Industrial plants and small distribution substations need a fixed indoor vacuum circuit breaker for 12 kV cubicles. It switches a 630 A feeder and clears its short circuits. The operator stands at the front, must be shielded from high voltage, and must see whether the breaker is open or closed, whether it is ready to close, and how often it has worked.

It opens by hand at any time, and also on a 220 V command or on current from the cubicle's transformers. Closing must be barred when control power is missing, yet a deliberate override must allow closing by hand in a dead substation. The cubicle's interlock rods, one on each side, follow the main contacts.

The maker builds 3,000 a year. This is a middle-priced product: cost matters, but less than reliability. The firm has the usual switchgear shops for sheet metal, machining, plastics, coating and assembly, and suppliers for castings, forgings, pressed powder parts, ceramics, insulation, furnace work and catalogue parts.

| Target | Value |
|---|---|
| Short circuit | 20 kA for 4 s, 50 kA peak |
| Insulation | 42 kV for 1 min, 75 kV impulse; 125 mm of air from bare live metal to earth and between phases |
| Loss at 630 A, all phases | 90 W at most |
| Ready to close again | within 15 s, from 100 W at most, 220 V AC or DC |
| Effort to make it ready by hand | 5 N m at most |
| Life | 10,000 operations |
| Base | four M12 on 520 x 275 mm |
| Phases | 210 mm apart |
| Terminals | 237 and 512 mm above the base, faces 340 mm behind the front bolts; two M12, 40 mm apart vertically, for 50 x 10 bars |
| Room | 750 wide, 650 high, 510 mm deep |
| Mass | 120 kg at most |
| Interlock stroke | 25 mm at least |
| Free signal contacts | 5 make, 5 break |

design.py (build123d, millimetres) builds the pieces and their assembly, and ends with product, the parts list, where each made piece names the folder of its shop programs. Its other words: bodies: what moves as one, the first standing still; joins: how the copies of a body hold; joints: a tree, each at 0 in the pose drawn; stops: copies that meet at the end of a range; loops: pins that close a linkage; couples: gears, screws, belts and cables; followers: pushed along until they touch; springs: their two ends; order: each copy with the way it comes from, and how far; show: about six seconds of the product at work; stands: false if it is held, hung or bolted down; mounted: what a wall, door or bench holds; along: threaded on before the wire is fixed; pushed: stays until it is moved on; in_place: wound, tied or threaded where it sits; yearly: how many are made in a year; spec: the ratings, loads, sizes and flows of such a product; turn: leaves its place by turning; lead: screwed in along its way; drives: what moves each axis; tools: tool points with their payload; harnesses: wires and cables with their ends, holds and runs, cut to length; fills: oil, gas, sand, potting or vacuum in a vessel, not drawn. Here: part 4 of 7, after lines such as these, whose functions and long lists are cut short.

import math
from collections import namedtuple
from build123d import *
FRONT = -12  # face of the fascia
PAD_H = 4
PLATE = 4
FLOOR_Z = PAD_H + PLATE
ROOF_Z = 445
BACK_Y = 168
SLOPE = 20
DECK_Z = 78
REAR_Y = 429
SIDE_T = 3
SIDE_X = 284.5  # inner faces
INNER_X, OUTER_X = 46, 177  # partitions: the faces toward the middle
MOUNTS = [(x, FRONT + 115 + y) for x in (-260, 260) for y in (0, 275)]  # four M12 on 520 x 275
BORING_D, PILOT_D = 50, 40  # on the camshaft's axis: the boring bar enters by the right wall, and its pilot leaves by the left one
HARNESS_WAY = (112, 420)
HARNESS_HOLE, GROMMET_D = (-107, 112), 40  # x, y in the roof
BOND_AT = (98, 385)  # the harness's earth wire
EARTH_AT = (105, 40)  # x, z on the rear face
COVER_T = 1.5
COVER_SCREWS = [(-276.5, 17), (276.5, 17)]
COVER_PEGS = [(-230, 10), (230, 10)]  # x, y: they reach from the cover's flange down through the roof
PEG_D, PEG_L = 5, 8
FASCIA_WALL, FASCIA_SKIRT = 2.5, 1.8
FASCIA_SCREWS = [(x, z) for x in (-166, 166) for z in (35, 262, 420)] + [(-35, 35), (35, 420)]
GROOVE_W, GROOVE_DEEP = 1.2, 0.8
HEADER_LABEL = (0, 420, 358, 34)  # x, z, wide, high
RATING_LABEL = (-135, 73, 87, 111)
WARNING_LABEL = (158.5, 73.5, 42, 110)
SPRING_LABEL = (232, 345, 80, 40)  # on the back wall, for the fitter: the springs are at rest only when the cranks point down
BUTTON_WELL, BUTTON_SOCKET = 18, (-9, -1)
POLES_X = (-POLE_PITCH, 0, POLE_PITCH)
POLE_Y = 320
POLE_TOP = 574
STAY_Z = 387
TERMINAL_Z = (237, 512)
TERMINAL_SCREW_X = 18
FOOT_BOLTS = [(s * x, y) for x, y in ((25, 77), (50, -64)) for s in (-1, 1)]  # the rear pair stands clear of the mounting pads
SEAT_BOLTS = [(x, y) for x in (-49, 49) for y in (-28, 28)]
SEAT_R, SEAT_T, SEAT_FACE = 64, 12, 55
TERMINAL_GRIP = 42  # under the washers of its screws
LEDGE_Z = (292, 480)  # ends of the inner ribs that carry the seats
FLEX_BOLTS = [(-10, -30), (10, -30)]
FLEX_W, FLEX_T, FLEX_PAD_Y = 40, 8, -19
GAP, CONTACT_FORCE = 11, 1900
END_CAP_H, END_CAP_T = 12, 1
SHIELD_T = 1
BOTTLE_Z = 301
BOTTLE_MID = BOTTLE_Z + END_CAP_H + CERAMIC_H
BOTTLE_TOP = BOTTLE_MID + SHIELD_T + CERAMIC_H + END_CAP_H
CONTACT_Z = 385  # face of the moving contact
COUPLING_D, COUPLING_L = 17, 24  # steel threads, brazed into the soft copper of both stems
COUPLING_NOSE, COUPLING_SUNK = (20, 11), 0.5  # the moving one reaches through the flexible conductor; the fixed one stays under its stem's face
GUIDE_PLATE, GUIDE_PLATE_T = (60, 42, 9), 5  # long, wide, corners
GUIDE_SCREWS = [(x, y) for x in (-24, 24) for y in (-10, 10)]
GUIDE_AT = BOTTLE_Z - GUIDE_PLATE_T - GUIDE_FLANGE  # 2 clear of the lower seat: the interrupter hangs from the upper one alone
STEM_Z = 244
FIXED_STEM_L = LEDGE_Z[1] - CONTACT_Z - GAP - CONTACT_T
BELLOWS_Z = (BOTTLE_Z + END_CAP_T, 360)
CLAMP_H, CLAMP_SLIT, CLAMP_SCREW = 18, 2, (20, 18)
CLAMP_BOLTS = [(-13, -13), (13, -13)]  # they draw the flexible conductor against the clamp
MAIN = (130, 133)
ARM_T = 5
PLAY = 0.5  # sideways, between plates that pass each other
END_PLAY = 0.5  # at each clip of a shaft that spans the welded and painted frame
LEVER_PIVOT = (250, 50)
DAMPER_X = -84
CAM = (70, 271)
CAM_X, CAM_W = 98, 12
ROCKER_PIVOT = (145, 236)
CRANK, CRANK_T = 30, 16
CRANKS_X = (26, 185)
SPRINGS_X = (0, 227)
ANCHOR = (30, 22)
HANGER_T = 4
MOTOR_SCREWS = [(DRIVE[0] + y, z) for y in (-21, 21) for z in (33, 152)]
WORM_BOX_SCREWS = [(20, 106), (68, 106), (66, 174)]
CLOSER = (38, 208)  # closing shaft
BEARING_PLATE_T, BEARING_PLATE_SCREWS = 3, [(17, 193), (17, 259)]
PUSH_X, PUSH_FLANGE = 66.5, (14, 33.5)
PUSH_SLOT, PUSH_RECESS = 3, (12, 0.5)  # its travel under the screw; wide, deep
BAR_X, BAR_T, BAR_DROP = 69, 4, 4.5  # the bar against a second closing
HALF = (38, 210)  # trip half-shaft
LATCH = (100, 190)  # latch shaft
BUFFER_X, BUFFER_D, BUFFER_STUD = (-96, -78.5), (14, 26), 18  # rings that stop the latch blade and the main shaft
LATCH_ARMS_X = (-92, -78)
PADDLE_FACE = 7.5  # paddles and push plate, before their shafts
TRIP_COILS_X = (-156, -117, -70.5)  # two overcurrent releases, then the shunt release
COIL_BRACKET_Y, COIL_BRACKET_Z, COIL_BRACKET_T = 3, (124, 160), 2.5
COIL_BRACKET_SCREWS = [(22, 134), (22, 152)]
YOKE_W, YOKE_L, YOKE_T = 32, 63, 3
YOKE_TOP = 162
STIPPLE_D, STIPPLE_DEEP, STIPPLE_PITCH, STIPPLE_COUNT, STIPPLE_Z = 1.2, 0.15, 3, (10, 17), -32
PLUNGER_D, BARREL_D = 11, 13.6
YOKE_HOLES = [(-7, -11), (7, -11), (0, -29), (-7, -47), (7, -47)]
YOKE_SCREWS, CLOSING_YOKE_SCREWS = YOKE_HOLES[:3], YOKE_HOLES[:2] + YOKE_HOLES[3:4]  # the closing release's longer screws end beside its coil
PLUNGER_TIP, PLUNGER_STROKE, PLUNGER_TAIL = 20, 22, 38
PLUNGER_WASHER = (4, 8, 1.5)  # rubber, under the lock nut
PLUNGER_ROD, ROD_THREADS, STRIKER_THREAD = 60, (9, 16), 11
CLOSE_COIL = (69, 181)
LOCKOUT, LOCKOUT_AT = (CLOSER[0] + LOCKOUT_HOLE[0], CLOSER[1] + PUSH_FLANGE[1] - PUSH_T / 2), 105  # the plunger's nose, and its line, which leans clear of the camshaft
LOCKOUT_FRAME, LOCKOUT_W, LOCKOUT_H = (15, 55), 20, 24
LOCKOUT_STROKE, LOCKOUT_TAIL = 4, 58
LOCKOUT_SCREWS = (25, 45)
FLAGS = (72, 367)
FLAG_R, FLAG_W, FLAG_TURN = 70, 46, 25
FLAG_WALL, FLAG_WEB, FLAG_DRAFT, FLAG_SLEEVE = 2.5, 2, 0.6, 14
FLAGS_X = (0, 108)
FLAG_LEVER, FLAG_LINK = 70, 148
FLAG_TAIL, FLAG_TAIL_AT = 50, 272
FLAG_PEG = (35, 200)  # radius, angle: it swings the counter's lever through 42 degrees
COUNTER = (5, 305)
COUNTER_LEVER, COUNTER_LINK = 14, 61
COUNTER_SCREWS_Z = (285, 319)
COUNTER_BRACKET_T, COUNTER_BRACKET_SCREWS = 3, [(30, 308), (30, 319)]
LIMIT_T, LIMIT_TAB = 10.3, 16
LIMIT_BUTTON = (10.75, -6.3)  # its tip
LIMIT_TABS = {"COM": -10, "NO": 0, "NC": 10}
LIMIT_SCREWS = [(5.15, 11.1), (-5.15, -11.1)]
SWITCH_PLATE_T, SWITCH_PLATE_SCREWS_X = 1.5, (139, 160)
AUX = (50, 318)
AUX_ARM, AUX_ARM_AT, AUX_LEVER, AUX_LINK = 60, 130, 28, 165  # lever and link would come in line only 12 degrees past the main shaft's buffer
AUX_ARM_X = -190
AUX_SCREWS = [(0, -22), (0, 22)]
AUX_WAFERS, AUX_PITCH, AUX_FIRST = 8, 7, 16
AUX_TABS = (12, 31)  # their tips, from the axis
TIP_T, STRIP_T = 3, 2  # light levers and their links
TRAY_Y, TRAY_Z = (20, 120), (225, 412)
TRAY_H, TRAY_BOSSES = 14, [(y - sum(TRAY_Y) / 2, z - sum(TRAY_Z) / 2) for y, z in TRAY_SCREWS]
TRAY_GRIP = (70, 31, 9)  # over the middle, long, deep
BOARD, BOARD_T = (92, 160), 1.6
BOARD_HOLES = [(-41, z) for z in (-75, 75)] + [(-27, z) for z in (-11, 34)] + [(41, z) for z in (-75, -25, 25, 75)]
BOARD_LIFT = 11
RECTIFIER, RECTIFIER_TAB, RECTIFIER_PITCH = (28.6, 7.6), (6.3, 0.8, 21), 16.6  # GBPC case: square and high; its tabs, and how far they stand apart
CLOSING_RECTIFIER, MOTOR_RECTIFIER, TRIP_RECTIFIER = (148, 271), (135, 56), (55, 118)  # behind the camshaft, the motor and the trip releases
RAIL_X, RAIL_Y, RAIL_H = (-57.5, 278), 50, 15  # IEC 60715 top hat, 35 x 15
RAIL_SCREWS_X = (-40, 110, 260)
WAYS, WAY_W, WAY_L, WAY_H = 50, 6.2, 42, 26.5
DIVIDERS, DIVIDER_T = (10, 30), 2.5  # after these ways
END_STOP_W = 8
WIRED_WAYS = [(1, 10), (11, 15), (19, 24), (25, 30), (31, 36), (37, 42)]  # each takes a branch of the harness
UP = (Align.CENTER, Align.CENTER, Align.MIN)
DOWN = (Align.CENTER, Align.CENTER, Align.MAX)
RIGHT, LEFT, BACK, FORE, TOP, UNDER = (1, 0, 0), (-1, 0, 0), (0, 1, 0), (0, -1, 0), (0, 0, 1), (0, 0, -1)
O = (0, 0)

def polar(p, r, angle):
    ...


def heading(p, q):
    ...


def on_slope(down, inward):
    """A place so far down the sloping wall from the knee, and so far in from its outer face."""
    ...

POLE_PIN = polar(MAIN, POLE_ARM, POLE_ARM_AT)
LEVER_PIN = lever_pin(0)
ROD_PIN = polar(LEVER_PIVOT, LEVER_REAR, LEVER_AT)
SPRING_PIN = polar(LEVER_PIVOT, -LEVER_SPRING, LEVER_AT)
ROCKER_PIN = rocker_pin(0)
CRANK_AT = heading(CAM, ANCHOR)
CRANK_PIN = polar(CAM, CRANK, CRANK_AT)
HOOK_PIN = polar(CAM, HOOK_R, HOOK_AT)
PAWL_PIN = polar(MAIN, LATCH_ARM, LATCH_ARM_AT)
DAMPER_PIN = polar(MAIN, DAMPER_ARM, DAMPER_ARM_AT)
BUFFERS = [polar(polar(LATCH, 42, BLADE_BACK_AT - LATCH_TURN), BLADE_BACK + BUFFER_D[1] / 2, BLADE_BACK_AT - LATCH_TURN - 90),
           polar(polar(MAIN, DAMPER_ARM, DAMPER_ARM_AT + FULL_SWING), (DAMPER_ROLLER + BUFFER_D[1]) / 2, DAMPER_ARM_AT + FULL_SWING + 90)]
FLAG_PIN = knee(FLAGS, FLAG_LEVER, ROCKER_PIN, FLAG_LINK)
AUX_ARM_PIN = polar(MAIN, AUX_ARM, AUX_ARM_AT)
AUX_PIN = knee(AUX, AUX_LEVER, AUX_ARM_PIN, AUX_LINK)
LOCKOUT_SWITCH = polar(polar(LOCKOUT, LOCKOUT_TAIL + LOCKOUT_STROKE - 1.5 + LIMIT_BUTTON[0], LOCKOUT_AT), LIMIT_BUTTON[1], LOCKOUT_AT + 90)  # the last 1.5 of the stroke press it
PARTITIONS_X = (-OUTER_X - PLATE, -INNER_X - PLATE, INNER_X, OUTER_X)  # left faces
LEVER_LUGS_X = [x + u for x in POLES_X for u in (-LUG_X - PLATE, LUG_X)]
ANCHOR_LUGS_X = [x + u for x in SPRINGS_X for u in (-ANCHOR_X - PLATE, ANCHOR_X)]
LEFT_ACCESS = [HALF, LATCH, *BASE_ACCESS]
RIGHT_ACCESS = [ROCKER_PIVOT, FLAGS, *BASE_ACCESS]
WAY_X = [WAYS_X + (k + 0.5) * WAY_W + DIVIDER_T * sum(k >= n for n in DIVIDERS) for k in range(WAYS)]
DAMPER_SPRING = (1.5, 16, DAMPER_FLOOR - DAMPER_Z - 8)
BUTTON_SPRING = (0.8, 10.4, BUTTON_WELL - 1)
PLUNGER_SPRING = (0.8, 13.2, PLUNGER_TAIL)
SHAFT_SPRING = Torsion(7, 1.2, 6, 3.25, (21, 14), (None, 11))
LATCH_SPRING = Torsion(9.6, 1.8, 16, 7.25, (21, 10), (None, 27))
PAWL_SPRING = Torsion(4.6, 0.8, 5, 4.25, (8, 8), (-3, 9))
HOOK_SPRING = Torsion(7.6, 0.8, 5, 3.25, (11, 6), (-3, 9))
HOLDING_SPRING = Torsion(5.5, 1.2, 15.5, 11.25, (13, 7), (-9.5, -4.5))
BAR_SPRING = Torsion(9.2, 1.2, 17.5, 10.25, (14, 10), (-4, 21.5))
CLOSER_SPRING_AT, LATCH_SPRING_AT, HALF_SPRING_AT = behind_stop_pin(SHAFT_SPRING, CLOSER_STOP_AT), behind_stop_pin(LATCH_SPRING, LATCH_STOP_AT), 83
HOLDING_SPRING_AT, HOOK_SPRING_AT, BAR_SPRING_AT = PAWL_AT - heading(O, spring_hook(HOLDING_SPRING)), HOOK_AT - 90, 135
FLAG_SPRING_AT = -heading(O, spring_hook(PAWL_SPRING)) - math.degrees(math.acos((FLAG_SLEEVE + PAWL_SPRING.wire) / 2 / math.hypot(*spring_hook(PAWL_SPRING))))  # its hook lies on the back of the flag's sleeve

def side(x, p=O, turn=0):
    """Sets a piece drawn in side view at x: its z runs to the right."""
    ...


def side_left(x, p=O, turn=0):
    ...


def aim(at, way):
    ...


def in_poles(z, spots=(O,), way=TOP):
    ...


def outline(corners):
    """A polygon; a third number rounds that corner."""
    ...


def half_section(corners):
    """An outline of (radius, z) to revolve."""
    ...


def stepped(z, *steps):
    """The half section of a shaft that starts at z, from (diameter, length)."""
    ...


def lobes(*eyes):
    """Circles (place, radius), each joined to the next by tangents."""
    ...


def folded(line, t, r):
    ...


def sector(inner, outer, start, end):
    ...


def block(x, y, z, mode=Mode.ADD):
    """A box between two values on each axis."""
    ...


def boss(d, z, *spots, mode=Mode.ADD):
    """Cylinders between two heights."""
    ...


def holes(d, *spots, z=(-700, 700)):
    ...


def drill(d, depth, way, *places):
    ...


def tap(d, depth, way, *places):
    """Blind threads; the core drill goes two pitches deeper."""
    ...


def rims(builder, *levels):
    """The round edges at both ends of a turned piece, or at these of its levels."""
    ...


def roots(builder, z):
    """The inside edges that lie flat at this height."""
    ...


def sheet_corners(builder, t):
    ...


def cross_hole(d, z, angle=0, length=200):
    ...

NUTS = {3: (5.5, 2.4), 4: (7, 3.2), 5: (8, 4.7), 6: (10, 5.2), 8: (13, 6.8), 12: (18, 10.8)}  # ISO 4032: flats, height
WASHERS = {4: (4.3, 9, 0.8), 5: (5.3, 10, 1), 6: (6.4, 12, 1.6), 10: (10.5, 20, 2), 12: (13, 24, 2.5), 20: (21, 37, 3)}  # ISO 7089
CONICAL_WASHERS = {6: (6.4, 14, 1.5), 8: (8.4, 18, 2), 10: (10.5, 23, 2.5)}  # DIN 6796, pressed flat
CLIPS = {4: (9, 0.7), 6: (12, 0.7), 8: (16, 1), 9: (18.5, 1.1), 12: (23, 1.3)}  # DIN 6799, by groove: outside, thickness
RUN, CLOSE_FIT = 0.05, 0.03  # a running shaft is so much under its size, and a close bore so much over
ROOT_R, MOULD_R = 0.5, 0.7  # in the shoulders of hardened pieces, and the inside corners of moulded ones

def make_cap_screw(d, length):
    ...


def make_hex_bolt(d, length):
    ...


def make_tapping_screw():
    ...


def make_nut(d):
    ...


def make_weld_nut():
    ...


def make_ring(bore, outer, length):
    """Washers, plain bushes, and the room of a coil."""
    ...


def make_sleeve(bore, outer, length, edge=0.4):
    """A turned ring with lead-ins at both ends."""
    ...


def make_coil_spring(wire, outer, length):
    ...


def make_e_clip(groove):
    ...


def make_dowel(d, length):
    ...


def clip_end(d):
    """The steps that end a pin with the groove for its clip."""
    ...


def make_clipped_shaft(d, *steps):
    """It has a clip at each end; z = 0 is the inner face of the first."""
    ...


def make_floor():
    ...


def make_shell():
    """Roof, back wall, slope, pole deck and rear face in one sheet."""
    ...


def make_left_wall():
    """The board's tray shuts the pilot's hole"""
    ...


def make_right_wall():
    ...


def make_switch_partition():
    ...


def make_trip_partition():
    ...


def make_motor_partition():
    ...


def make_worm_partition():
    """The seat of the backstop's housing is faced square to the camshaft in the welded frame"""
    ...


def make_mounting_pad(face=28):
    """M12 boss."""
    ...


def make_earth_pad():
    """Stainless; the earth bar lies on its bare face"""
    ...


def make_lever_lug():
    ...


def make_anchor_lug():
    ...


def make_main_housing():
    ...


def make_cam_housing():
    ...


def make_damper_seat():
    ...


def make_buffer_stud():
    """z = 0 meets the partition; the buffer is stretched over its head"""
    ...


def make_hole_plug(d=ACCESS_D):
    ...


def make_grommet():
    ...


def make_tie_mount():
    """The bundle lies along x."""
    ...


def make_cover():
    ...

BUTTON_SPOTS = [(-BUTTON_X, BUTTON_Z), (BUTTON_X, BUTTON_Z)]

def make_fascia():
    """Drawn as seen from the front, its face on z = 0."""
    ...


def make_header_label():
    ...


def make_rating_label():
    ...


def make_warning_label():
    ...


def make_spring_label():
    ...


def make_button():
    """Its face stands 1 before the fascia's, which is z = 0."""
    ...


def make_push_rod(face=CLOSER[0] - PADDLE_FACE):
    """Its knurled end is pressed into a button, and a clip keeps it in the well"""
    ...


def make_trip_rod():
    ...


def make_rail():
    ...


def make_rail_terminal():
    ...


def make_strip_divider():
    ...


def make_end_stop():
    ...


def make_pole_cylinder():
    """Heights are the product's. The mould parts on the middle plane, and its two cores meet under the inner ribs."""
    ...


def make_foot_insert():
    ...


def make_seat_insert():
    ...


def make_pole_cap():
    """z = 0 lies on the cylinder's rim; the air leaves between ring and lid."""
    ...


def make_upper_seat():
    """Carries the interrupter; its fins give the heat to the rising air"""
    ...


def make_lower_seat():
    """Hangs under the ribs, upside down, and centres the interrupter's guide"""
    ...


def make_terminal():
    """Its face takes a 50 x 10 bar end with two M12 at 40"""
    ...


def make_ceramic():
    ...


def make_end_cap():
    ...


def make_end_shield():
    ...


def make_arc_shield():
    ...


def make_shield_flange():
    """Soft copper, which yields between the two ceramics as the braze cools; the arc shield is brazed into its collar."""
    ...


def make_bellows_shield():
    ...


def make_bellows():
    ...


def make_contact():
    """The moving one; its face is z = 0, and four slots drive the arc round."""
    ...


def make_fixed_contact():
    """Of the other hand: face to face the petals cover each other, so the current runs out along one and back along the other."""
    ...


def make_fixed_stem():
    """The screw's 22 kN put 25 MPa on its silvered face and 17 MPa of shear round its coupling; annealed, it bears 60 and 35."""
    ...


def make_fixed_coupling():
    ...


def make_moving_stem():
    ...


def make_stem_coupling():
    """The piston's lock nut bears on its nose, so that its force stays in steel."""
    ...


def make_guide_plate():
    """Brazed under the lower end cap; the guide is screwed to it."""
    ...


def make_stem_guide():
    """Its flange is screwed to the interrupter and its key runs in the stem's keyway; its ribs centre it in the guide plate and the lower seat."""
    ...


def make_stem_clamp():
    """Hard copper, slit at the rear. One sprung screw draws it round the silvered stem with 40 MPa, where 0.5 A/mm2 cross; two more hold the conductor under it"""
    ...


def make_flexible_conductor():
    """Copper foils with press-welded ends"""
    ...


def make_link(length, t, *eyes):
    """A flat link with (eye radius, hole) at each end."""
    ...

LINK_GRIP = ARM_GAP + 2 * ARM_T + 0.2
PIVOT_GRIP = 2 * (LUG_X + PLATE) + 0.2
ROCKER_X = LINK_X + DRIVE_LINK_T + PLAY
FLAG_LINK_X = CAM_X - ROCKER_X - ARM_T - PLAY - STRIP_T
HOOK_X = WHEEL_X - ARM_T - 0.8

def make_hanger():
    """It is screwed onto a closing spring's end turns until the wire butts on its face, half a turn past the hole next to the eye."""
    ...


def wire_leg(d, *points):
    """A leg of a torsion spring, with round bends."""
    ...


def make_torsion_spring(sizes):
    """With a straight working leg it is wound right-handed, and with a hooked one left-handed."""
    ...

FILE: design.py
def make_pawl_spring():
    """Turns the charge flag back when the finger lets its tail go."""
    return make_torsion_spring(PAWL_SPRING)


def make_hook_spring():
    return make_torsion_spring(HOOK_SPRING)


def make_holding_spring():
    """Presses the holding pawl on the latch shaft all through its swing; both hooks point back, into the pawl and its arm."""
    return make_torsion_spring(HOLDING_SPRING)


def make_bar_spring():
    return make_torsion_spring(BAR_SPRING)


# Solenoids: z = 0 is the top of the yoke, and the plunger strikes upward

POLE_PIECE_L = 14
BOBBIN_L = YOKE_L - 2 * YOKE_T
BOBBIN_R, BOBBIN_END = 12.3, 3  # its flanges, and how far the winding stays from the steel at each end
BOBBIN_FLAT = 0.6  # on the flanges: it keeps the gate's vestige off the sleeve
SLEEVE_R, SLEEVE_WALL, SLEEVE_WINDOW, SLEEVE_FOOT = BOBBIN_R + 0.15, 0.4, 10, 1.5  # it stops short of the yoke's bends
LEADS = [(11, -5), (-11, 5), (-11, -5), (-13, 0)]  # where they leave each winding, halfway up
PLUNGER_FACE = -YOKE_T - POLE_PIECE_L - PLUNGER_STROKE


def make_coil_bracket():
    """Spans the trip bay; its sizes are the product's."""
    left, right, front = -OUTER_X, -INNER_X - PLATE, COIL_BRACKET_Y
    with BuildPart() as bracket:
        section = folded([(right, 29), (right, front), (left, front), (left, 29)], COIL_BRACKET_T, 2)
        extrude(Plane.XY.offset(COIL_BRACKET_Z[0]) * section, COIL_BRACKET_Z[1] - COIL_BRACKET_Z[0])
        fillet(sheet_corners(bracket, COIL_BRACKET_T), 3)
        drill(4.5, COIL_BRACKET_T, BACK, *[(x + u, front, YOKE_TOP + v) for x in TRIP_COILS_X for u, v in YOKE_SCREWS])
        drill(4, right - left, RIGHT, *[(left, *p) for p in COIL_BRACKET_SCREWS])
    return bracket.part


def yoke_blank():
    half = YOKE_W / 2
    with BuildPart() as blank:
        extrude(Plane.YZ * folded([(half, -YOKE_T), (half, -YOKE_L), (-half, -YOKE_L), (-half, -YOKE_T)], YOKE_T, 2), half, both=True)
        holes(PLUNGER_D + 0.2)
        drill(4, YOKE_T, BACK, *[(x, -half, z) for x, z in YOKE_HOLES])
    return blank.part


def make_yoke():
    """The flattening die leaves a stipple on the face by which it is screwed down."""
    grid = [(place.position.X, place.position.Y + STIPPLE_Z) for place in GridLocations(STIPPLE_PITCH, STIPPLE_PITCH, *STIPPLE_COUNT)]
    with BuildPart() as yoke:
        add(yoke_blank())
        with Locations(*[aim((x, -YOKE_W / 2, z), BACK) for x, z in grid if all(math.dist((x, z), hole) > STIPPLE_PITCH for hole in YOKE_HOLES)]):
            Cone(STIPPLE_D / 2, 0, STIPPLE_DEEP, align=UP, mode=Mode.SUBTRACT)
    return yoke.part


def make_yoke_plate():
    with BuildPart() as plate:
        with BuildSketch():
            RectangleRounded(YOKE_W, YOKE_W, 1.5)
        extrude(amount=-YOKE_T)
        holes(8)
    return plate.part

def make_pole_piece():
    with BuildPart() as core:
        revolve(stepped(-YOKE_T - POLE_PIECE_L, (PLUNGER_D, POLE_PIECE_L), (8.04, YOKE_T)), Axis.Z)
        holes(4.2)
        chamfer(rims(core), 0.3)
    return core.part


def make_bobbin():
    """Its bore is narrowest in the middle, where the mould's two pins meet."""
    bore, barrel = PLUNGER_D / 2 + 0.1, BARREL_D / 2
    end = [(bore + 0.3, 0), (7.1, 0), (7.2, 2), (9.1, 2), (9.2, 0), (10.4, 0), (10.5, 2), (BOBBIN_R, 2), (BOBBIN_R - 0.05, BOBBIN_END - 0.1), (barrel, BOBBIN_END, 0.4)]
    top = [(min(r, BOBBIN_R - 0.05), BOBBIN_L - z, *corner) for r, z, *corner in end[::-1]]
    with BuildPart() as bobbin:
        revolve(half_section([*end, *top, (bore, BOBBIN_L / 2)]), Axis.Z)
        block((-BOBBIN_R, BOBBIN_R), (BOBBIN_R - BOBBIN_FLAT, 2 * BOBBIN_R), (0, BOBBIN_L), Mode.SUBTRACT)
    return bobbin.part


def coil_sleeve_blank():
    return make_ring(2 * SLEEVE_R, 2 * (SLEEVE_R + SLEEVE_WALL), BOBBIN_L - SLEEVE_FOOT)


def make_coil_sleeve():
    """Polyester film between the winding and the earthed yoke; the leads come out through its window"""
    with BuildPart() as sleeve:
        add(coil_sleeve_blank())
        drill(SLEEVE_WINDOW, YOKE_W, RIGHT, (0, 0, BOBBIN_L / 2 - SLEEVE_FOOT))
    return sleeve.part


def make_current_coil():
    with BuildPart() as coil:
        add(make_ring(BARREL_D, 24.2, BOBBIN_L - 2 * BOBBIN_END))
        fillet(coil.edges().filter_by(GeomType.CIRCLE), 0.5)
    return coil.part


def make_voltage_coil():
    """The same room, filled with finer wire."""
    return make_current_coil()


def plunger_blank():
    with BuildPart() as blank:
        revolve(stepped(-YOKE_L - PLUNGER_TAIL - 1.5, (16, 1.5), (PLUNGER_D, YOKE_L + PLUNGER_TAIL + PLUNGER_FACE)), Axis.Z)
        chamfer(rims(blank), 0.5)
    return blank.part


def make_plunger():
    with BuildPart() as plunger:
        add(plunger_blank())
        tap(4, ROD_THREADS[0], UNDER, (0, 0, PLUNGER_FACE))
    return plunger.part


def make_plunger_rod():
    """Stainless, so that it doesn't bridge the air gap; M4 at both ends"""
    with BuildPart() as rod:
        boss(4, (0, PLUNGER_ROD))
        chamfer(rims(rod), 0.4)
    return rod.part


def striker_blank():
    high = PLUNGER_TIP - NUTS[4][1] - PLUNGER_WASHER[2]
    with BuildPart() as blank:
        revolve(half_section([(0, 0), (4.2, 0), (4.2, high, 3.5), (0, high)]), Axis.Z)
        tap(4, STRIKER_THREAD, TOP, (0, 0, 0))
    return blank.part


def make_striker():
    """A brass cap on the plunger's M4 end; its lock nut falls back on a rubber washer."""
    with BuildPart() as striker:
        with BuildSketch():
            RegularPolygon(NUTS[4][0] / 2, 6, major_radius=False)
        extrude(amount=PLUNGER_TIP)
        add(striker_blank(), mode=Mode.INTERSECT)
    return striker.part


def make_plunger_spring():
    return make_coil_spring(*PLUNGER_SPRING)


def make_button_spring():
    return make_coil_spring(*BUTTON_SPRING)


def make_damper_spring():
    return make_coil_spring(*DAMPER_SPRING)


def make_lockout_magnet():
    """z = 0 is its base, and x runs up the plunger from its nose. Its 475 ampere-turns pull 1.2 N across 4, against 0.3 N of spring and weight"""
    (low, high), axis = LOCKOUT_FRAME, LOCKOUT_H / 2
    with BuildPart() as magnet:
        block(LOCKOUT_FRAME, (-LOCKOUT_W / 2, LOCKOUT_W / 2), (0, LOCKOUT_H))
        drill(8.1, 22 + LOCKOUT_STROKE, RIGHT, (low, 0, axis))
        drill(3.2, high - low, RIGHT, (low, 0, axis))
        holes(3, *[(x, 0) for x in LOCKOUT_SCREWS], z=(0, 4.5))
    return magnet.part


def make_lockout_plunger():
    """Its nose bars the push plate; pulled in, or lifted by a finger and parked, the cap on its tail closes the lockout switch"""
    low, high = LOCKOUT_FRAME
    with BuildPart() as turned:
        revolve(stepped(-1.5, (4, 7.5), (8, low + 16), (3, high - low - 22), (18, LOCKOUT_TAIL - high)), Axis.Z)
        chamfer(rims(turned, 0), 0.4)
    with BuildPart() as plunger:
        add(aim((0, 0, LOCKOUT_H / 2), RIGHT) * turned.part)
    return plunger.part


# Indicators and switches

FLAG_SHAFT_X = -INNER_X - PLATE - 2 - END_PLAY
FLAG_GRIP = OUTER_X + PLATE + 2 + END_PLAY - FLAG_SHAFT_X
FLAG_LEVER_X = FLAG_LINK_X - PLAY  # right faces of the light levers
AUX_LEVER_X = AUX_ARM_X - STRIP_T - 2 * PLAY
LEVER_HUB = 12
FLAG_HUB_X = (FLAG_LEVER_X + PLAY, OUTER_X - PAWL_SPRING.length - 2.6)


def make_flag_shaft():
    with BuildPart() as shaft:
        add(make_clipped_shaft(8, (8 - RUN, FLAG_GRIP)))
        cross_hole(3, FLAGS_X[0] - FLAG_SHAFT_X, 90)
        cross_hole(4.2, FLAG_LEVER_X + LEVER_SCREW_Z - FLAG_SHAFT_X, heading(FLAGS, FLAG_PIN) + 90)
    return shaft.part


def drafted(sketch, z, *ends, taper=FLAG_DRAFT, mode=Mode.ADD):
    """Tapers away from the parting at z."""
    for end in ends:
        extrude(Plane.XY.offset(z) * sketch, end - z, taper=taper, mode=mode)


def flag_face(start, z, web):
    """Two fields on an arc, and the web that carries them; the mould parts at z."""
    drafts = {level: abs(level - z) * math.tan(math.radians(FLAG_DRAFT)) for level in (-FLAG_W / 2, z, FLAG_W / 2)}
    ends = {level: math.degrees(less / FLAG_R) for level, less in drafts.items()}
    loft([Plane.XY.offset(level) * sector(FLAG_R - FLAG_WALL + less, FLAG_R - less, start + ends[level], start + 2 * FLAG_TURN - ends[level]) for level, less in drafts.items()], ruled=True)
    extrude(Plane.XY.offset(z) * sector(5, FLAG_R - 1, start + 2, start + 2 * FLAG_TURN - 2), web, dir=TOP)


def position_flag_moulding():
    top = FLAG_W / 2
    with BuildPart() as flag:
        flag_face(171, top, -FLAG_WALL)
        with Locations((0, 0, -6)):
            Cone(6.7, 7, top + 6, align=UP)
            Cone(3.85, 3.55, top + 6, align=UP, mode=Mode.SUBTRACT)
        holes(1.7, polar(O, *FLAG_PEG))
    return flag.part


def make_position_flag():
    with BuildPart() as flag:
        add(position_flag_moulding())
        holes(8)
        cross_hole(3, 0, 90, 16)
    return flag.part


def square(size, r):
    return outline([(u * size / 2, v * size / 2, r) for u, v in ((-1, -1), (1, -1), (1, 1), (-1, 1))])


def charge_flag_moulding():
    tail, socket, start = polar(O, FLAG_TAIL, FLAG_TAIL_AT), (-14, 12), 148.5
    root, web = FLAG_R - FLAG_WALL + 0.1, FLAG_WEB
    blend = [(root - web, 0), (root, 0, web / 2), (root, -web), (root + 1, -web), (root + 1, 2 * web), (root, 2 * web), (root, web, web / 2), (root - web, web)]
    with BuildPart() as flag:
        drafted(square(FLAG_SLEEVE + 2 * FLAG_WALL, FLAG_WALL), 0, *socket)
        drafted(lobes((O, 6.5), (tail, 4.5)), 0, FLAG_WALL)
        drafted(lobes((O, 1.25), (tail, 1.25)), 0, socket[1] - 1)
        drafted(lobes((O, 1.25), ((0, -32), 1.25)), 0, socket[0])
        for z in (0, FLAG_WALL):
            fillet(roots(flag, z), MOULD_R)
        flag_face(start, 0, web)
        revolve(Rot(0, 0, start + 2) * half_section(blend), Axis.Z, 2 * FLAG_TURN - 4)  # rounds the web into the arc
        with Locations(tail):
            Cone(4.1, 3.95, 13, align=UP)
            Cone(2, 1.8, 11, align=UP, mode=Mode.SUBTRACT)
        drafted(square(FLAG_SLEEVE + 0.1, 0.3), 0, *socket, taper=-FLAG_DRAFT, mode=Mode.SUBTRACT)
    return flag.part


def make_charge_flag():
    """The flag finger lifts its tail when the springs are charged."""
    with BuildPart() as flag:
        add(charge_flag_moulding())
        drill(3.4, FLAG_SLEEVE, RIGHT, (0, 0, 0))
    return flag.part


def make_switch_plate():
    """Drawn as seen from the front, with x as in the product."""
    with BuildPart() as plate:
        extrude(outline([(132.5, -7, 1), (174, -7, 1), (174, 25, 1), (132.5, 25, 1)]), SWITCH_PLATE_T)
        holes(3.4, *[(x, 0) for x in SWITCH_PLATE_SCREWS_X])
    return plate.part


def make_flag_sleeve():
    """Square bar that turns on the flag shaft, and carries the charge flag and the switch plate"""
    low, high = [x - FLAGS_X[1] for x in FLAG_HUB_X]
    with BuildPart() as sleeve:
        extrude(Plane.XY.offset(low) * square(FLAG_SLEEVE, 0.5), high - low)
        holes(8.2)
        drill(3, FLAG_SLEEVE, LEFT, *[(0, 0, x - FLAGS_X[1]) for x in SWITCH_PLATE_SCREWS_X])
        drill(3, FLAG_SLEEVE, RIGHT, (0, 0, 0))
    return sleeve.part


LEVER_SCREW_Z = -7  # its head clears the arm


def light_lever(length, turn=0):
    """A lever with a hub for a cross screw; z = 0 is its right face."""
    with BuildPart() as lever:
        extrude(square(14, 1.5), -LEVER_HUB)
        extrude(lobes((O, 5.5), (polar(O, length, turn), 5.5)), -TIP_T)
        holes(5, polar(O, length, turn))
        cross_hole(4.2, LEVER_SCREW_Z, 90)
    return lever.part


def make_flag_lever():
    with BuildPart() as lever:
        add(light_lever(FLAG_LEVER))
        holes(8)
    return lever.part


def make_switch_lever():
    with BuildPart() as lever:
        add(light_lever(AUX_LEVER, heading(AUX, AUX_PIN)))
        Box(8.1, 8.1, 3 * LEVER_HUB, mode=Mode.SUBTRACT)
    return lever.part


STUD_GRIP = PLAY + STRIP_T + 0.2
BUSHED_EYE = (5.5, 7)  # radius of a light link's end, and the hole for its bush


def make_link_stud():
    with BuildPart() as stud:
        revolve(stepped(-TIP_T, (5.04, TIP_T), (5 - RUN, STUD_GRIP), *clip_end(5)), Axis.Z)
        chamfer(rims(stud), 0.3)
    return stud.part


def make_link_bush():
    return make_sleeve(5, BUSHED_EYE[1] + 0.04, STRIP_T, 0.2)


def make_flag_link():
    return make_link(FLAG_LINK, STRIP_T, (9, 12.1), BUSHED_EYE)


def make_switch_link():
    return make_link(AUX_LINK, STRIP_T, BUSHED_EYE)


def make_counter_link():
    """A wire with one end bent into the flag and one into the counter's lever."""
    return wire_leg(1.5, (0, 0, -6), (0, 0, 0), (COUNTER_LINK, 0, 0), (COUNTER_LINK, 0, 6))


def make_counter():
    """Five-digit stroke counter; its shaft is the x axis."""
    low, high = [z - COUNTER[1] for z in COUNTER_SCREWS_Z]
    with BuildPart() as counter:
        block((-16.5, 16.5), (-10, 8), (low + 4, high - 4))
        fillet(counter.edges().filter_by(Axis.X).group_by(Axis.Y)[0], 3)
        extrude(Plane.XZ.offset(-9) * outline([(-16.5, low + 4), (0, low - 5, 5), (16.5, low + 4), (16.5, high - 4), (0, high + 5, 5), (-16.5, high - 4)]), 1)
        block((-11, 11), (-10, -7), (-4.5, 4.5), Mode.SUBTRACT)
        with Locations(*[(4.2 * k, -1.5, 0) for k in range(-2, 3)]):
            Cylinder(8, 3.6, rotation=(0, 90, 0))
        drill(3.4, 3, BACK, (0, 7, low), (0, 7, high))
        drill(4.05, 8, LEFT, (16.5, 0, 0))
    return counter.part


def make_counter_lever():
    with BuildPart() as lever:
        boss(4, (9, 27))
        extrude(Plane.XY.offset(27) * lobes((O, 4), ((COUNTER_LEVER, 0), 2.5)), 1.5)
        holes(1.7, (COUNTER_LEVER, 0))
    return lever.part


def make_counter_bracket():
    """Heights are the product's, and y = 0 carries the counter."""
    with BuildPart() as bracket:
        extrude(Plane.XY.offset(303.5) * folded([(8, 0), (-INNER_X, 0), (-INNER_X, 22)], COUNTER_BRACKET_T, 2), 20)
        block((-8, 8), (0, COUNTER_BRACKET_T), (COUNTER_SCREWS_Z[0] - 4, 304))
        fillet(sheet_corners(bracket, COUNTER_BRACKET_T), 2)
        drill(3, COUNTER_BRACKET_T, BACK, *[(0, 0, z) for z in COUNTER_SCREWS_Z])
        drill(4, COUNTER_BRACKET_T, RIGHT, *[(-INNER_X, y - COUNTER[0] - 9, z) for y, z in COUNTER_BRACKET_SCREWS])
    return bracket.part


RECTIFIER_TABS = {name: (u * RECTIFIER_PITCH / 2, v * RECTIFIER_PITCH / 2) for name, u, v in (("P", -1, -1), ("A", 1, -1), ("N", 1, 1), ("B", -1, 1))}  # plus and minus lie across one diagonal, the supply across the other


def make_rectifier():
    """GBPC bridge with four tabs for 6.3 receptacles"""
    size, high = RECTIFIER
    with BuildPart() as rectifier:
        extrude(square(size, 2.5), high)
        with Locations(*RECTIFIER_TABS.values()):
            Box(*RECTIFIER_TAB, align=UP)
        holes(5.4)
    return rectifier.part


def make_limit_switch():
    """V3 size, with its three tabs to the front."""
    with BuildPart() as switch:
        with BuildSketch():
            RectangleRounded(15.9, 27.8, 1)
        extrude(amount=LIMIT_T)
        holes(3.1, *LIMIT_SCREWS)
        drill(3.4, 6, LEFT, (7.95, LIMIT_BUTTON[1], LIMIT_T / 2))
        for z in LIMIT_TABS.values():
            block((-LIMIT_TAB, -7), (z - 0.25, z + 0.25), (LIMIT_T / 2 - 2.4, LIMIT_T / 2 + 2.4))
    return switch.part


def make_limit_plunger():
    with BuildPart() as plunger:
        with Locations((*LIMIT_BUTTON, LIMIT_T / 2)):
            Cylinder(1.6, 6, rotation=(0, -90, 0), align=UP)
        fillet(plunger.edges().group_by(Axis.X)[-1], 1)
    return plunger.part


def make_auxiliary_switch():
    """Eight wafers, each with a make and a break contact; z = 0 is the mounting face."""
    wafers = [AUX_FIRST + k * AUX_PITCH for k in range(AUX_WAFERS)]
    with BuildPart() as switch:
        with BuildSketch(Plane.XY, Plane.XY.offset(71)):
            RectangleRounded(50, 60, 6)
        extrude(amount=10)
        with BuildSketch(Plane.XY, Plane.XY.offset(71)):
            with GridLocations(50, 0, 2, 1):
                Rectangle(4, 34)
        extrude(amount=10, mode=Mode.SUBTRACT)
        block((-19, 19), (-21, 21), (10, 71))
        boss(38, (81, 83))
        with Locations(*[(0, s * 24, 81) for s in (-1, 1)]):
            add(make_cap_screw(3, 8))  # tie screws
        with BuildSketch(*[Plane.XY.offset(z - 3) for z in wafers]):
            RectangleRounded(46, 46, 2)
            with Locations((-23, 0), (23, 0)):
                Rectangle(5, 15, mode=Mode.SUBTRACT)
        extrude(amount=6)
        with Locations(*[(y, 0, z) for y in (-20.5, 20.5) for z in wafers]):
            Box(3, 15, 1.5)  # the contact bridges, in their windows
        with Locations(*[(y, 0, z) for y in (-AUX_TABS[0], AUX_TABS[0]) for z in wafers]):
            Box(0.8, 2 * AUX_TABS[1], 4.8)
        holes(11.55, z=(0, 30))
        holes(4, *AUX_SCREWS, z=(0, 9))
    return switch.part


def make_auxiliary_rotor():
    with BuildPart() as rotor:
        boss(11.5, (0, 29.5))
        Box(8, 8, 41, align=DOWN)
        cross_hole(4.2, AUX_LEVER_X + LEVER_SCREW_Z + OUTER_X, 90)
    return rotor.part


def tray_moulding():
    wide, high = TRAY_Y[1] - TRAY_Y[0], TRAY_Z[1] - TRAY_Z[0]
    with BuildPart() as tray:
        with BuildSketch():
            RectangleRounded(wide, high, 3)
        extrude(amount=TRAY_H, taper=-1)
        fillet(tray.edges().group_by(Axis.Z)[0], 1.2)
        # ribbed finger grip on the front wall
        middle, long, deep = TRAY_GRIP
        for proud, rib, count in ((0.6, long, 1), (1, 0.9, 15)):
            with BuildSketch(Plane((-wide / 2, middle, TRAY_H - deep))):
                with GridLocations(0, 1.9, 1, count):
                    Rectangle(2 * proud, rib)
            extrude(amount=deep, taper=-1)
        with BuildSketch(Plane.XY.offset(2)):
            RectangleRounded(wide - 4, high - 4, 1)
        extrude(amount=TRAY_H - 2, taper=-1, mode=Mode.SUBTRACT)
        with Locations(*BOARD_HOLES):
            Cone(3, 2.8, BOARD_LIFT, align=UP)
        fillet(tray.edges().filter_by_position(Axis.Z, 1.9, 2.1), MOULD_R)
        with Locations(*TRAY_BOSSES):
            Cone(4.6, 4.4, 10, align=UP)
            Cone(1.3, 1.5, 10, align=UP, mode=Mode.SUBTRACT)
        with Locations(*[(*p, 2) for p in BOARD_HOLES]):
            Cone(1.1, 1.2, BOARD_LIFT - 2, align=UP, mode=Mode.SUBTRACT)
    return tray.part


def make_board_tray():
    with BuildPart() as tray:
        add(tray_moulding())
        holes(4, *TRAY_BOSSES)
    return tray.part


def make_control_board():
    """The bare board for surge suppressors, anti-pumping relay, dropping resistors and plug-in terminals."""
    with BuildPart() as board:
        Box(*BOARD, BOARD_T, align=UP)
        holes(3.2, *BOARD_HOLES)
    return board.part


# Where the repeated units stand

SOLENOIDS = [Pos(x, COIL_BRACKET_Y + COIL_BRACKET_T + YOKE_W / 2, YOKE_TOP) for x in TRIP_COILS_X] + [Plane((INNER_X + PLATE + YOKE_W / 2, *CLOSE_COIL), UNDER, FORE).location]
WINDINGS = [place * Pos(0, 0, YOKE_T - YOKE_L + BOBBIN_END) for place in SOLENOIDS]
FASCIA = aim((0, FRONT, 0), FORE)
BUTTONS = [FASCIA * Pos(*p) for p in BUTTON_SPOTS]
DAMPER = Pos(DAMPER_X, DAMPER_PIN[0])
STRIP = Pos(0, RAIL_Y, ROOF_Z + RAIL_H)
TRAY = side(-SIDE_X, (sum(TRAY_Y) / 2, sum(TRAY_Z) / 2))
LIMITS_X = [OUTER_X - k * LIMIT_T for k in (1, 2, 3, 4)]
LOCKOUT_SWITCH_PLACE = side(INNER_X + PLATE, LOCKOUT_SWITCH, LOCKOUT_AT + 180)
TERMINAL_SCREWS = [aim((x + s * TERMINAL_SCREW_X, POLE_Y + SEAT_FACE + TERMINAL_GRIP, z), BACK) for x in POLES_X for z in TERMINAL_Z for s in (-1, 1)]
CLAMP_SIDES, CLAMP_FEET = in_poles(STEM_Z + CLAMP_H / 2, [CLAMP_SCREW], RIGHT), in_poles(STEM_Z - FLEX_T, CLAMP_BOLTS, UNDER)
BRACKETS = [side(x, on_slope(0, PLATE), 270 + SLOPE) for x in POLES_X]
EARTH = aim((EARTH_AT[0], REAR_Y + PAD_H, EARTH_AT[1]), BACK)
FLAG_LEVER_PLACE = side(FLAG_LEVER_X, FLAGS, heading(FLAGS, FLAG_PIN))
AUX_LEVER_PLACE = side(AUX_LEVER_X, AUX)
PIN_SIDES = (side, side, side_left)  # the outer poles' rod and pivot pins go in through the side walls
LINK_PINS = [place * Pos(0, 0, -LINK_GRIP / 2) for hand, x in zip(PIN_SIDES, POLES_X) for place in (*[side_left(x, p, 180) for p in (POLE_PIN, LEVER_PIN, SPRING_PIN)], hand(x, ROD_PIN, 90 if hand is side else 270))]
PIVOT_PINS = [hand(x, LEVER_PIVOT, 90 if hand is side else 270) * Pos(0, 0, -PIVOT_GRIP / 2) for hand, x in zip(PIN_SIDES, POLES_X)]
PAWL_PINS = [side_left(LATCH_ARMS_X[1] + ARM_T + 0.1, p) for p in (PAWL_PIN, DAMPER_PIN)]
ROLLER_PIN_PLACE = side_left(CAM_X + ROCKER_X + ARM_T + 0.1, ROCKER_PIN)
STUDS = [side_left(AUX_ARM_X, AUX_ARM_PIN), side(AUX_LEVER_X, AUX_PIN), side(FLAG_LEVER_X, FLAG_PIN)]
CRANKS = [side_left(CRANKS_X[0] + CRANK_T, CAM, CRANK_AT), side(CRANKS_X[1], CAM, CRANK_AT)]
CRANK_ENDS = [side_left(SPRINGS_X[0] - HANGER_T / 2 - PLAY, CRANK_PIN), side(SPRINGS_X[1] + HANGER_T / 2 + PLAY, CRANK_PIN)]
BAYS_X = [(-OUTER_X - PLATE, -INNER_X), (INNER_X, OUTER_X + PLATE)]  # outer faces of the trip bay and the charging bay
DRIVE_SCREWS = [side_left(BAYS_X[1][0], p) for p in MOTOR_SCREWS] + [side(BAYS_X[1][1], p) for p in WORM_BOX_SCREWS]
SHAFT_BUSHES = [place for p, (a, b) in ((HALF, BAYS_X[0]), (LATCH, BAYS_X[0]), (CLOSER, (INNER_X - BEARING_PLATE_T, BAYS_X[1][1]))) for place in (side_left(a, p), side(b, p))]
PADDLE_SCREWS = [aim((x, y - PADDLE_FACE, z), FORE) for x, (y, z) in zip((*TRIP_COILS_X, PUSH_X), (HALF, HALF, HALF, (CLOSER[0] + PUSH_RECESS[1], CLOSER[1])))]
TRIP_SPRING_X, CLOSER_SPRING_X = [x - PLATE - SHAFT_SPRING.length - 1.2 for _, x in BAYS_X]
HOOK_SPRING_PLACE, FLAG_SPRING_PLACE = side(HOOK_X + ARM_T + 0.4, HOOK_PIN, HOOK_SPRING_AT), side(FLAG_HUB_X[1] + 0.3, FLAGS, FLAG_SPRING_AT)
SHAFT_SPRINGS = [side(TRIP_SPRING_X, HALF, HALF_SPRING_AT), side(CLOSER_SPRING_X, CLOSER, CLOSER_SPRING_AT)]
LATCH_SPRING_PLACE = side(-INNER_X - 0.2 - LATCH_SPRING.ends[1], LATCH, LATCH_SPRING_AT)
HOLDING_SPRING_PLACE = side(LATCH_ARMS_X[1] + ARM_T + PLAY, PAWL_PIN, HOLDING_SPRING_AT)
BAR_SPRING_PLACE = side_left(BAR_X - PLAY, ROCKER_PIVOT, BAR_SPRING_AT)
COUNTER_LINK_X = FLAG_W / 2 + 2
BOND = side_left(OUTER_X, BOND_AT)
RECTIFIERS = {"closing": side(INNER_X + PLATE, CLOSING_RECTIFIER), "motor": side_left(OUTER_X, MOTOR_RECTIFIER), "trip": side(-OUTER_X, TRIP_RECTIFIER)}
TIES = {  # the plate that carries each tie mount, its place, and the bundle's diameter there
    **{f"strip {low}": ("Shell-1", Pos(max(WAY_X[low - 1] - 10, -35), HARNESS_HOLE[1], ROOF_Z), d) for (low, _), d in zip(WIRED_WAYS, (20.5, 18, 16, 14, 11.5, 8.5))},
    "left bay": ("Shell-1", aim((-215, 125, ROOF_Z - PLATE), UNDER), 14),
    "board 1": ("Shell-1", aim((-250, BACK_Y - PLATE, 370), FORE) * Rot(0, 0, 270), 14),
    "board 2": ("Shell-1", aim((-250, BACK_Y - PLATE, 320), FORE) * Rot(0, 0, 270), 9.5),
    "switch": ("Switch partition-1", side(-OUTER_X, (112, 288), 270), 15),
    "releases": ("Switch partition-1", side(-OUTER_X, (72, 160), 270), 9.5),
    **{f"roof {k}": ("Shell-1", aim((x, HARNESS_WAY[0], ROOF_Z - PLATE), UNDER), d) for k, (x, d) in enumerate(((0, 11), (90, 11), (128, 9)), 1)},
    **{f"closing {k}": ("Motor partition-1", side(INNER_X + PLATE, p, 270), d) for k, (p, d) in enumerate((((120, 375), 7), ((148, 330), 5), ((120, 285), 5)), 1)},
    "lockout fork": ("Motor partition-1", side(INNER_X + PLATE, (85, 335), 180), 7),
    **{f"motor {k}": ("Worm partition-1", side_left(OUTER_X, p, 270), 5) for k, p in enumerate(((128, 380), (128, 300), (92, 175), (95, 90)), 1)},
}

if __name__ == "__main__":
    pad, lug, anchor_lug, main_housing, plug = make_mounting_pad(), make_lever_lug(), make_anchor_lug(), make_main_housing(), make_hole_plug()
    button, terminal_way, divider, end_stop = make_button(), make_rail_terminal(), make_strip_divider(), make_end_stop()
    washers, clips, nuts = {d: make_ring(*s) for d, s in WASHERS.items()}, {d: make_e_clip(d) for d in CLIPS}, {d: make_nut(d) for d in NUTS}
    hanger, tapping_screw, conical_washers = make_hanger(), make_tapping_screw(), {d: make_ring(*s) for d, s in CONICAL_WASHERS.items()}

    def placed(piece, places):
        return [place * piece for place in places]

    assembly = Compound(children=[
        make_floor(),  # Floor-1
        make_shell(),  # Shell-1
        side(-SIDE_X - SIDE_T) * make_left_wall(),  # Left wall-1
        side(SIDE_X) * make_right_wall(),  # Right wall-1
        side(PARTITIONS_X[0]) * make_switch_partition(),  # Switch partition-1
        side(PARTITIONS_X[1]) * make_trip_partition(),  # Trip partition-1
        side(PARTITIONS_X[2]) * make_motor_partition(),  # Motor partition-1
        side(PARTITIONS_X[3]) * make_worm_partition(),  # Worm partition-1
        *[Pos(*p) * pad for p in MOUNTS],  # Mounting pad
        EARTH * Rot(180, 0, 0) * make_earth_pad(),  # Earth pad-1
        *[side(x, LEVER_PIVOT) * lug for x in LEVER_LUGS_X],  # Lever lug
        *[side(x, ANCHOR) * anchor_lug for x in ANCHOR_LUGS_X],  # Anchor lug
        *[place * main_housing for a, b in BAYS_X for place in (side(a, MAIN), side_left(b, MAIN))],  # Main housing
        side(BAYS_X[1][0], CAM) * make_cam_housing(),  # Cam housing-1
        DAMPER * Pos(0, 0, FLOOR_Z) * make_damper_seat(),  # Damper seat-1
        *placed(make_buffer_stud(), [side_left(-INNER_X - PLATE, p) for p in BUFFERS]),  # Buffer stud
        *placed(make_ring(*BUFFER_D, BUFFER_X[1] - BUFFER_X[0]), [side(BUFFER_X[0], p) for p in BUFFERS]),  # Buffer
        *placed(make_weld_nut(), [aim((x, PLATE, z), BACK) for x, z in COVER_SCREWS]),  # Cover nut
        *placed(plug, [side_left(-SIDE_X - SIDE_T, p) for p in LEFT_ACCESS] + [side(SIDE_X + SIDE_T, p) for p in RIGHT_ACCESS]),  # Hole plug
        side(SIDE_X + SIDE_T, CAM) * make_hole_plug(BORING_D),  # Large hole plug-1
        Pos(*HARNESS_HOLE, ROOF_Z) * make_grommet(),  # Grommet-1
        *placed(make_tie_mount(), [place for _, place, _ in TIES.values()]),  # Tie mount
        BOND * washers[5],  # Bond washer-1
        BOND * Pos(0, 0, WASHERS[5][2]) * make_cap_screw(5, 12),  # Bond screw-1
        side(OUTER_X + PLATE, BOND_AT) * nuts[5],  # Bond nut-1
        *placed(make_rectifier(), RECTIFIERS.values()),  # Rectifier
        *placed(make_cap_screw(5, 12), [place * Pos(0, 0, RECTIFIER[1]) for place in RECTIFIERS.values()]),  # Rectifier screw
        EARTH * washers[12],  # Earth washer-1
        EARTH * Pos(0, 0, WASHERS[12][2]) * make_hex_bolt(12, 20),  # Earth bolt-1
        aim((SPRING_LABEL[0], BACK_Y - PLATE, SPRING_LABEL[1]), FORE) * make_spring_label(),  # Spring label-1

        make_cover(),  # Cover-1
        *placed(make_dowel(PEG_D, PEG_L), [aim((*p, ROOF_Z + COVER_T), UNDER) for p in COVER_PEGS]),  # Cover peg
        *[aim((x, -COVER_T, z), FORE) * make_ring(6.4, 16, 1.6) for x, z in COVER_SCREWS],  # Cover washer
        *placed(make_cap_screw(6, 14), [aim((x, -COVER_T - 1.6, z), FORE) for x, z in COVER_SCREWS]),  # Cover screw
        FASCIA * make_fascia(),  # Fascia-1
        *[aim((x, 0, z), BACK) * tapping_screw for x, z in FASCIA_SCREWS],  # Fascia screw
        FASCIA * Pos(*HEADER_LABEL[:2], -GROOVE_DEEP) * make_header_label(),  # Header label-1
        FASCIA * Pos(*RATING_LABEL[:2], -GROOVE_DEEP) * make_rating_label(),  # Rating label-1
        FASCIA * Pos(*WARNING_LABEL[:2]) * make_warning_label(),  # Warning label-1
        BUTTONS[0] * button,  # Open button-1
        BUTTONS[1] * button,  # Close button-1

        BUTTONS[0] * make_trip_rod(),  # Trip rod-1
        BUTTONS[1] * make_push_rod(),  # Push rod-1
        *placed(make_button_spring(), [place * Pos(0, 0, -BUTTON_WELL) for place in BUTTONS]),  # Button spring
        *[place * Pos(0, 0, -BUTTON_WELL - FASCIA_WALL - CLIPS[6][1]) * clips[6] for place in BUTTONS],  # Button clip

        Pos(0, RAIL_Y, ROOF_Z) * make_rail(),  # Rail-1
        *placed(make_cap_screw(5, 8), [Pos(x, RAIL_Y, ROOF_Z + 1.5) for x in RAIL_SCREWS_X]),  # Rail screw
        *[STRIP * Pos(x, 0) * terminal_way for x in WAY_X],  # Rail terminal
        *[STRIP * Pos(WAY_X[n] - (WAY_W + DIVIDER_T) / 2, 0) * divider for n in DIVIDERS],  # Strip divider
        *[STRIP * Pos(x + s * (WAY_W + END_STOP_W) / 2, 0) * end_stop for x, s in ((WAY_X[0], -1), (WAY_X[-1], 1))],  # End stop

        *placed(make_pole_cylinder(), in_poles(0)),  # Pole cylinder
        *placed(make_foot_insert(), in_poles(DECK_Z, FOOT_BOLTS) + in_poles(STAY_Z, [(0, BACK_Y - POLE_Y)], BACK)),  # Foot insert
        *placed(make_seat_insert(), in_poles(LEDGE_Z[0], SEAT_BOLTS) + in_poles(LEDGE_Z[1], SEAT_BOLTS, UNDER)),  # Seat insert
        *placed(make_pole_cap(), in_poles(POLE_TOP)),  # Pole cap
        *placed(washers[10], in_poles(DECK_Z - PLATE, FOOT_BOLTS, UNDER) + in_poles(STAY_Z, [(0, BACK_Y - PLATE - POLE_Y)], FORE)),  # Pole washer
        *placed(make_cap_screw(10, 25), in_poles(DECK_Z - PLATE - 2, FOOT_BOLTS, UNDER) + in_poles(STAY_Z, [(0, BACK_Y - PLATE - 2 - POLE_Y)], FORE)),  # Pole screw
        *placed(make_upper_seat(), in_poles(LEDGE_Z[1])),  # Upper seat
        *placed(make_lower_seat(), [place * Rot(0, 180, 0) for place in in_poles(LEDGE_Z[0])]),  # Lower seat
        *placed(make_cap_screw(8, 25), in_poles(LEDGE_Z[0] - SEAT_T, SEAT_BOLTS, UNDER) + in_poles(LEDGE_Z[1] + SEAT_T, SEAT_BOLTS)),  # Seat screw
        *placed(make_terminal(), [aim((x, POLE_Y + SEAT_FACE, z), BACK) for x in POLES_X for z in TERMINAL_Z]),  # Terminal
        *placed(conical_washers[8], TERMINAL_SCREWS),  # Terminal washer
        *placed(make_cap_screw(8, 60), [place * Pos(0, 0, CONICAL_WASHERS[8][2]) for place in TERMINAL_SCREWS]),  # Terminal screw
        *placed(conical_washers[10], in_poles(LEDGE_Z[1] + SEAT_T)),  # Stem washer
        *placed(make_cap_screw(10, 35), in_poles(LEDGE_Z[1] + SEAT_T + CONICAL_WASHERS[10][2])),  # Stem screw
        *placed(make_ceramic(), in_poles(BOTTLE_Z + END_CAP_H) + in_poles(BOTTLE_MID + SHIELD_T)),  # Ceramic
        *placed(make_end_cap(), in_poles(BOTTLE_Z) + in_poles(BOTTLE_TOP, way=UNDER)),  # End cap
        *placed(make_end_shield(), in_poles(BOTTLE_Z + END_CAP_T) + in_poles(BOTTLE_TOP - END_CAP_T, way=UNDER)),  # End shield
        *placed(make_arc_shield(), in_poles(BOTTLE_MID, way=UNDER)),  # Arc shield
        *placed(make_shield_flange(), in_poles(BOTTLE_MID)),  # Shield flange
        *placed(make_fixed_stem(), in_poles(LEDGE_Z[1] - FIXED_STEM_L)),  # Fixed stem
        *placed(make_fixed_coupling(), in_poles(LEDGE_Z[1] - COUPLING_SUNK - COUPLING_L)),  # Fixed coupling
        *placed(make_contact(), in_poles(CONTACT_Z)),  # Contact
        *placed(make_fixed_contact(), in_poles(CONTACT_Z + GAP, way=UNDER)),  # Fixed contact
        *placed(make_moving_stem(), in_poles(STEM_Z)),  # Moving stem
        *placed(make_stem_coupling(), in_poles(STEM_Z - COUPLING_NOSE[1])),  # Stem coupling
        *placed(make_bellows(), in_poles(BELLOWS_Z[0])),  # Bellows
        *placed(make_bellows_shield(), in_poles(BELLOWS_Z[1] + SHIELD_T, way=UNDER)),  # Bellows shield
        *placed(make_guide_plate(), in_poles(BOTTLE_Z - GUIDE_PLATE_T)),  # Guide plate
        *placed(make_stem_guide(), in_poles(GUIDE_AT)),  # Stem guide
        *placed(make_cap_screw(4, 6), in_poles(GUIDE_AT, GUIDE_SCREWS, UNDER)),  # Guide screw
        *placed(make_stem_clamp(), in_poles(STEM_Z)),  # Stem clamp
        *placed(conical_washers[6], CLAMP_FEET + CLAMP_SIDES),  # Clamp washer
        *placed(make_cap_screw(6, 40), [place * Pos(0, 0, CONICAL_WASHERS[6][2]) for place in CLAMP_SIDES]),  # Clamp screw
        *placed(make_cap_screw(6, 25), [place * Pos(0, 0, CONICAL_WASHERS[6][2]) for place in CLAMP_FEET]),  # Clamp bolt
        *placed(make_flexible_conductor(), in_poles(STEM_Z)),  # Flexible conductor
        *placed(make_cap_screw(8, 30), in_poles(LEDGE_Z[0], FLEX_BOLTS)),  # Conductor screw
        *placed(conical_washers[8], in_poles(LEDGE_Z[0] - SEAT_T - FLEX_T, FLEX_BOLTS, UNDER)),  # Conductor washer
        *placed(nuts[8], in_poles(LEDGE_Z[0] - SEAT_T - FLEX_T - CONICAL_WASHERS[8][2], FLEX_BOLTS, UNDER)),  # Conductor nut
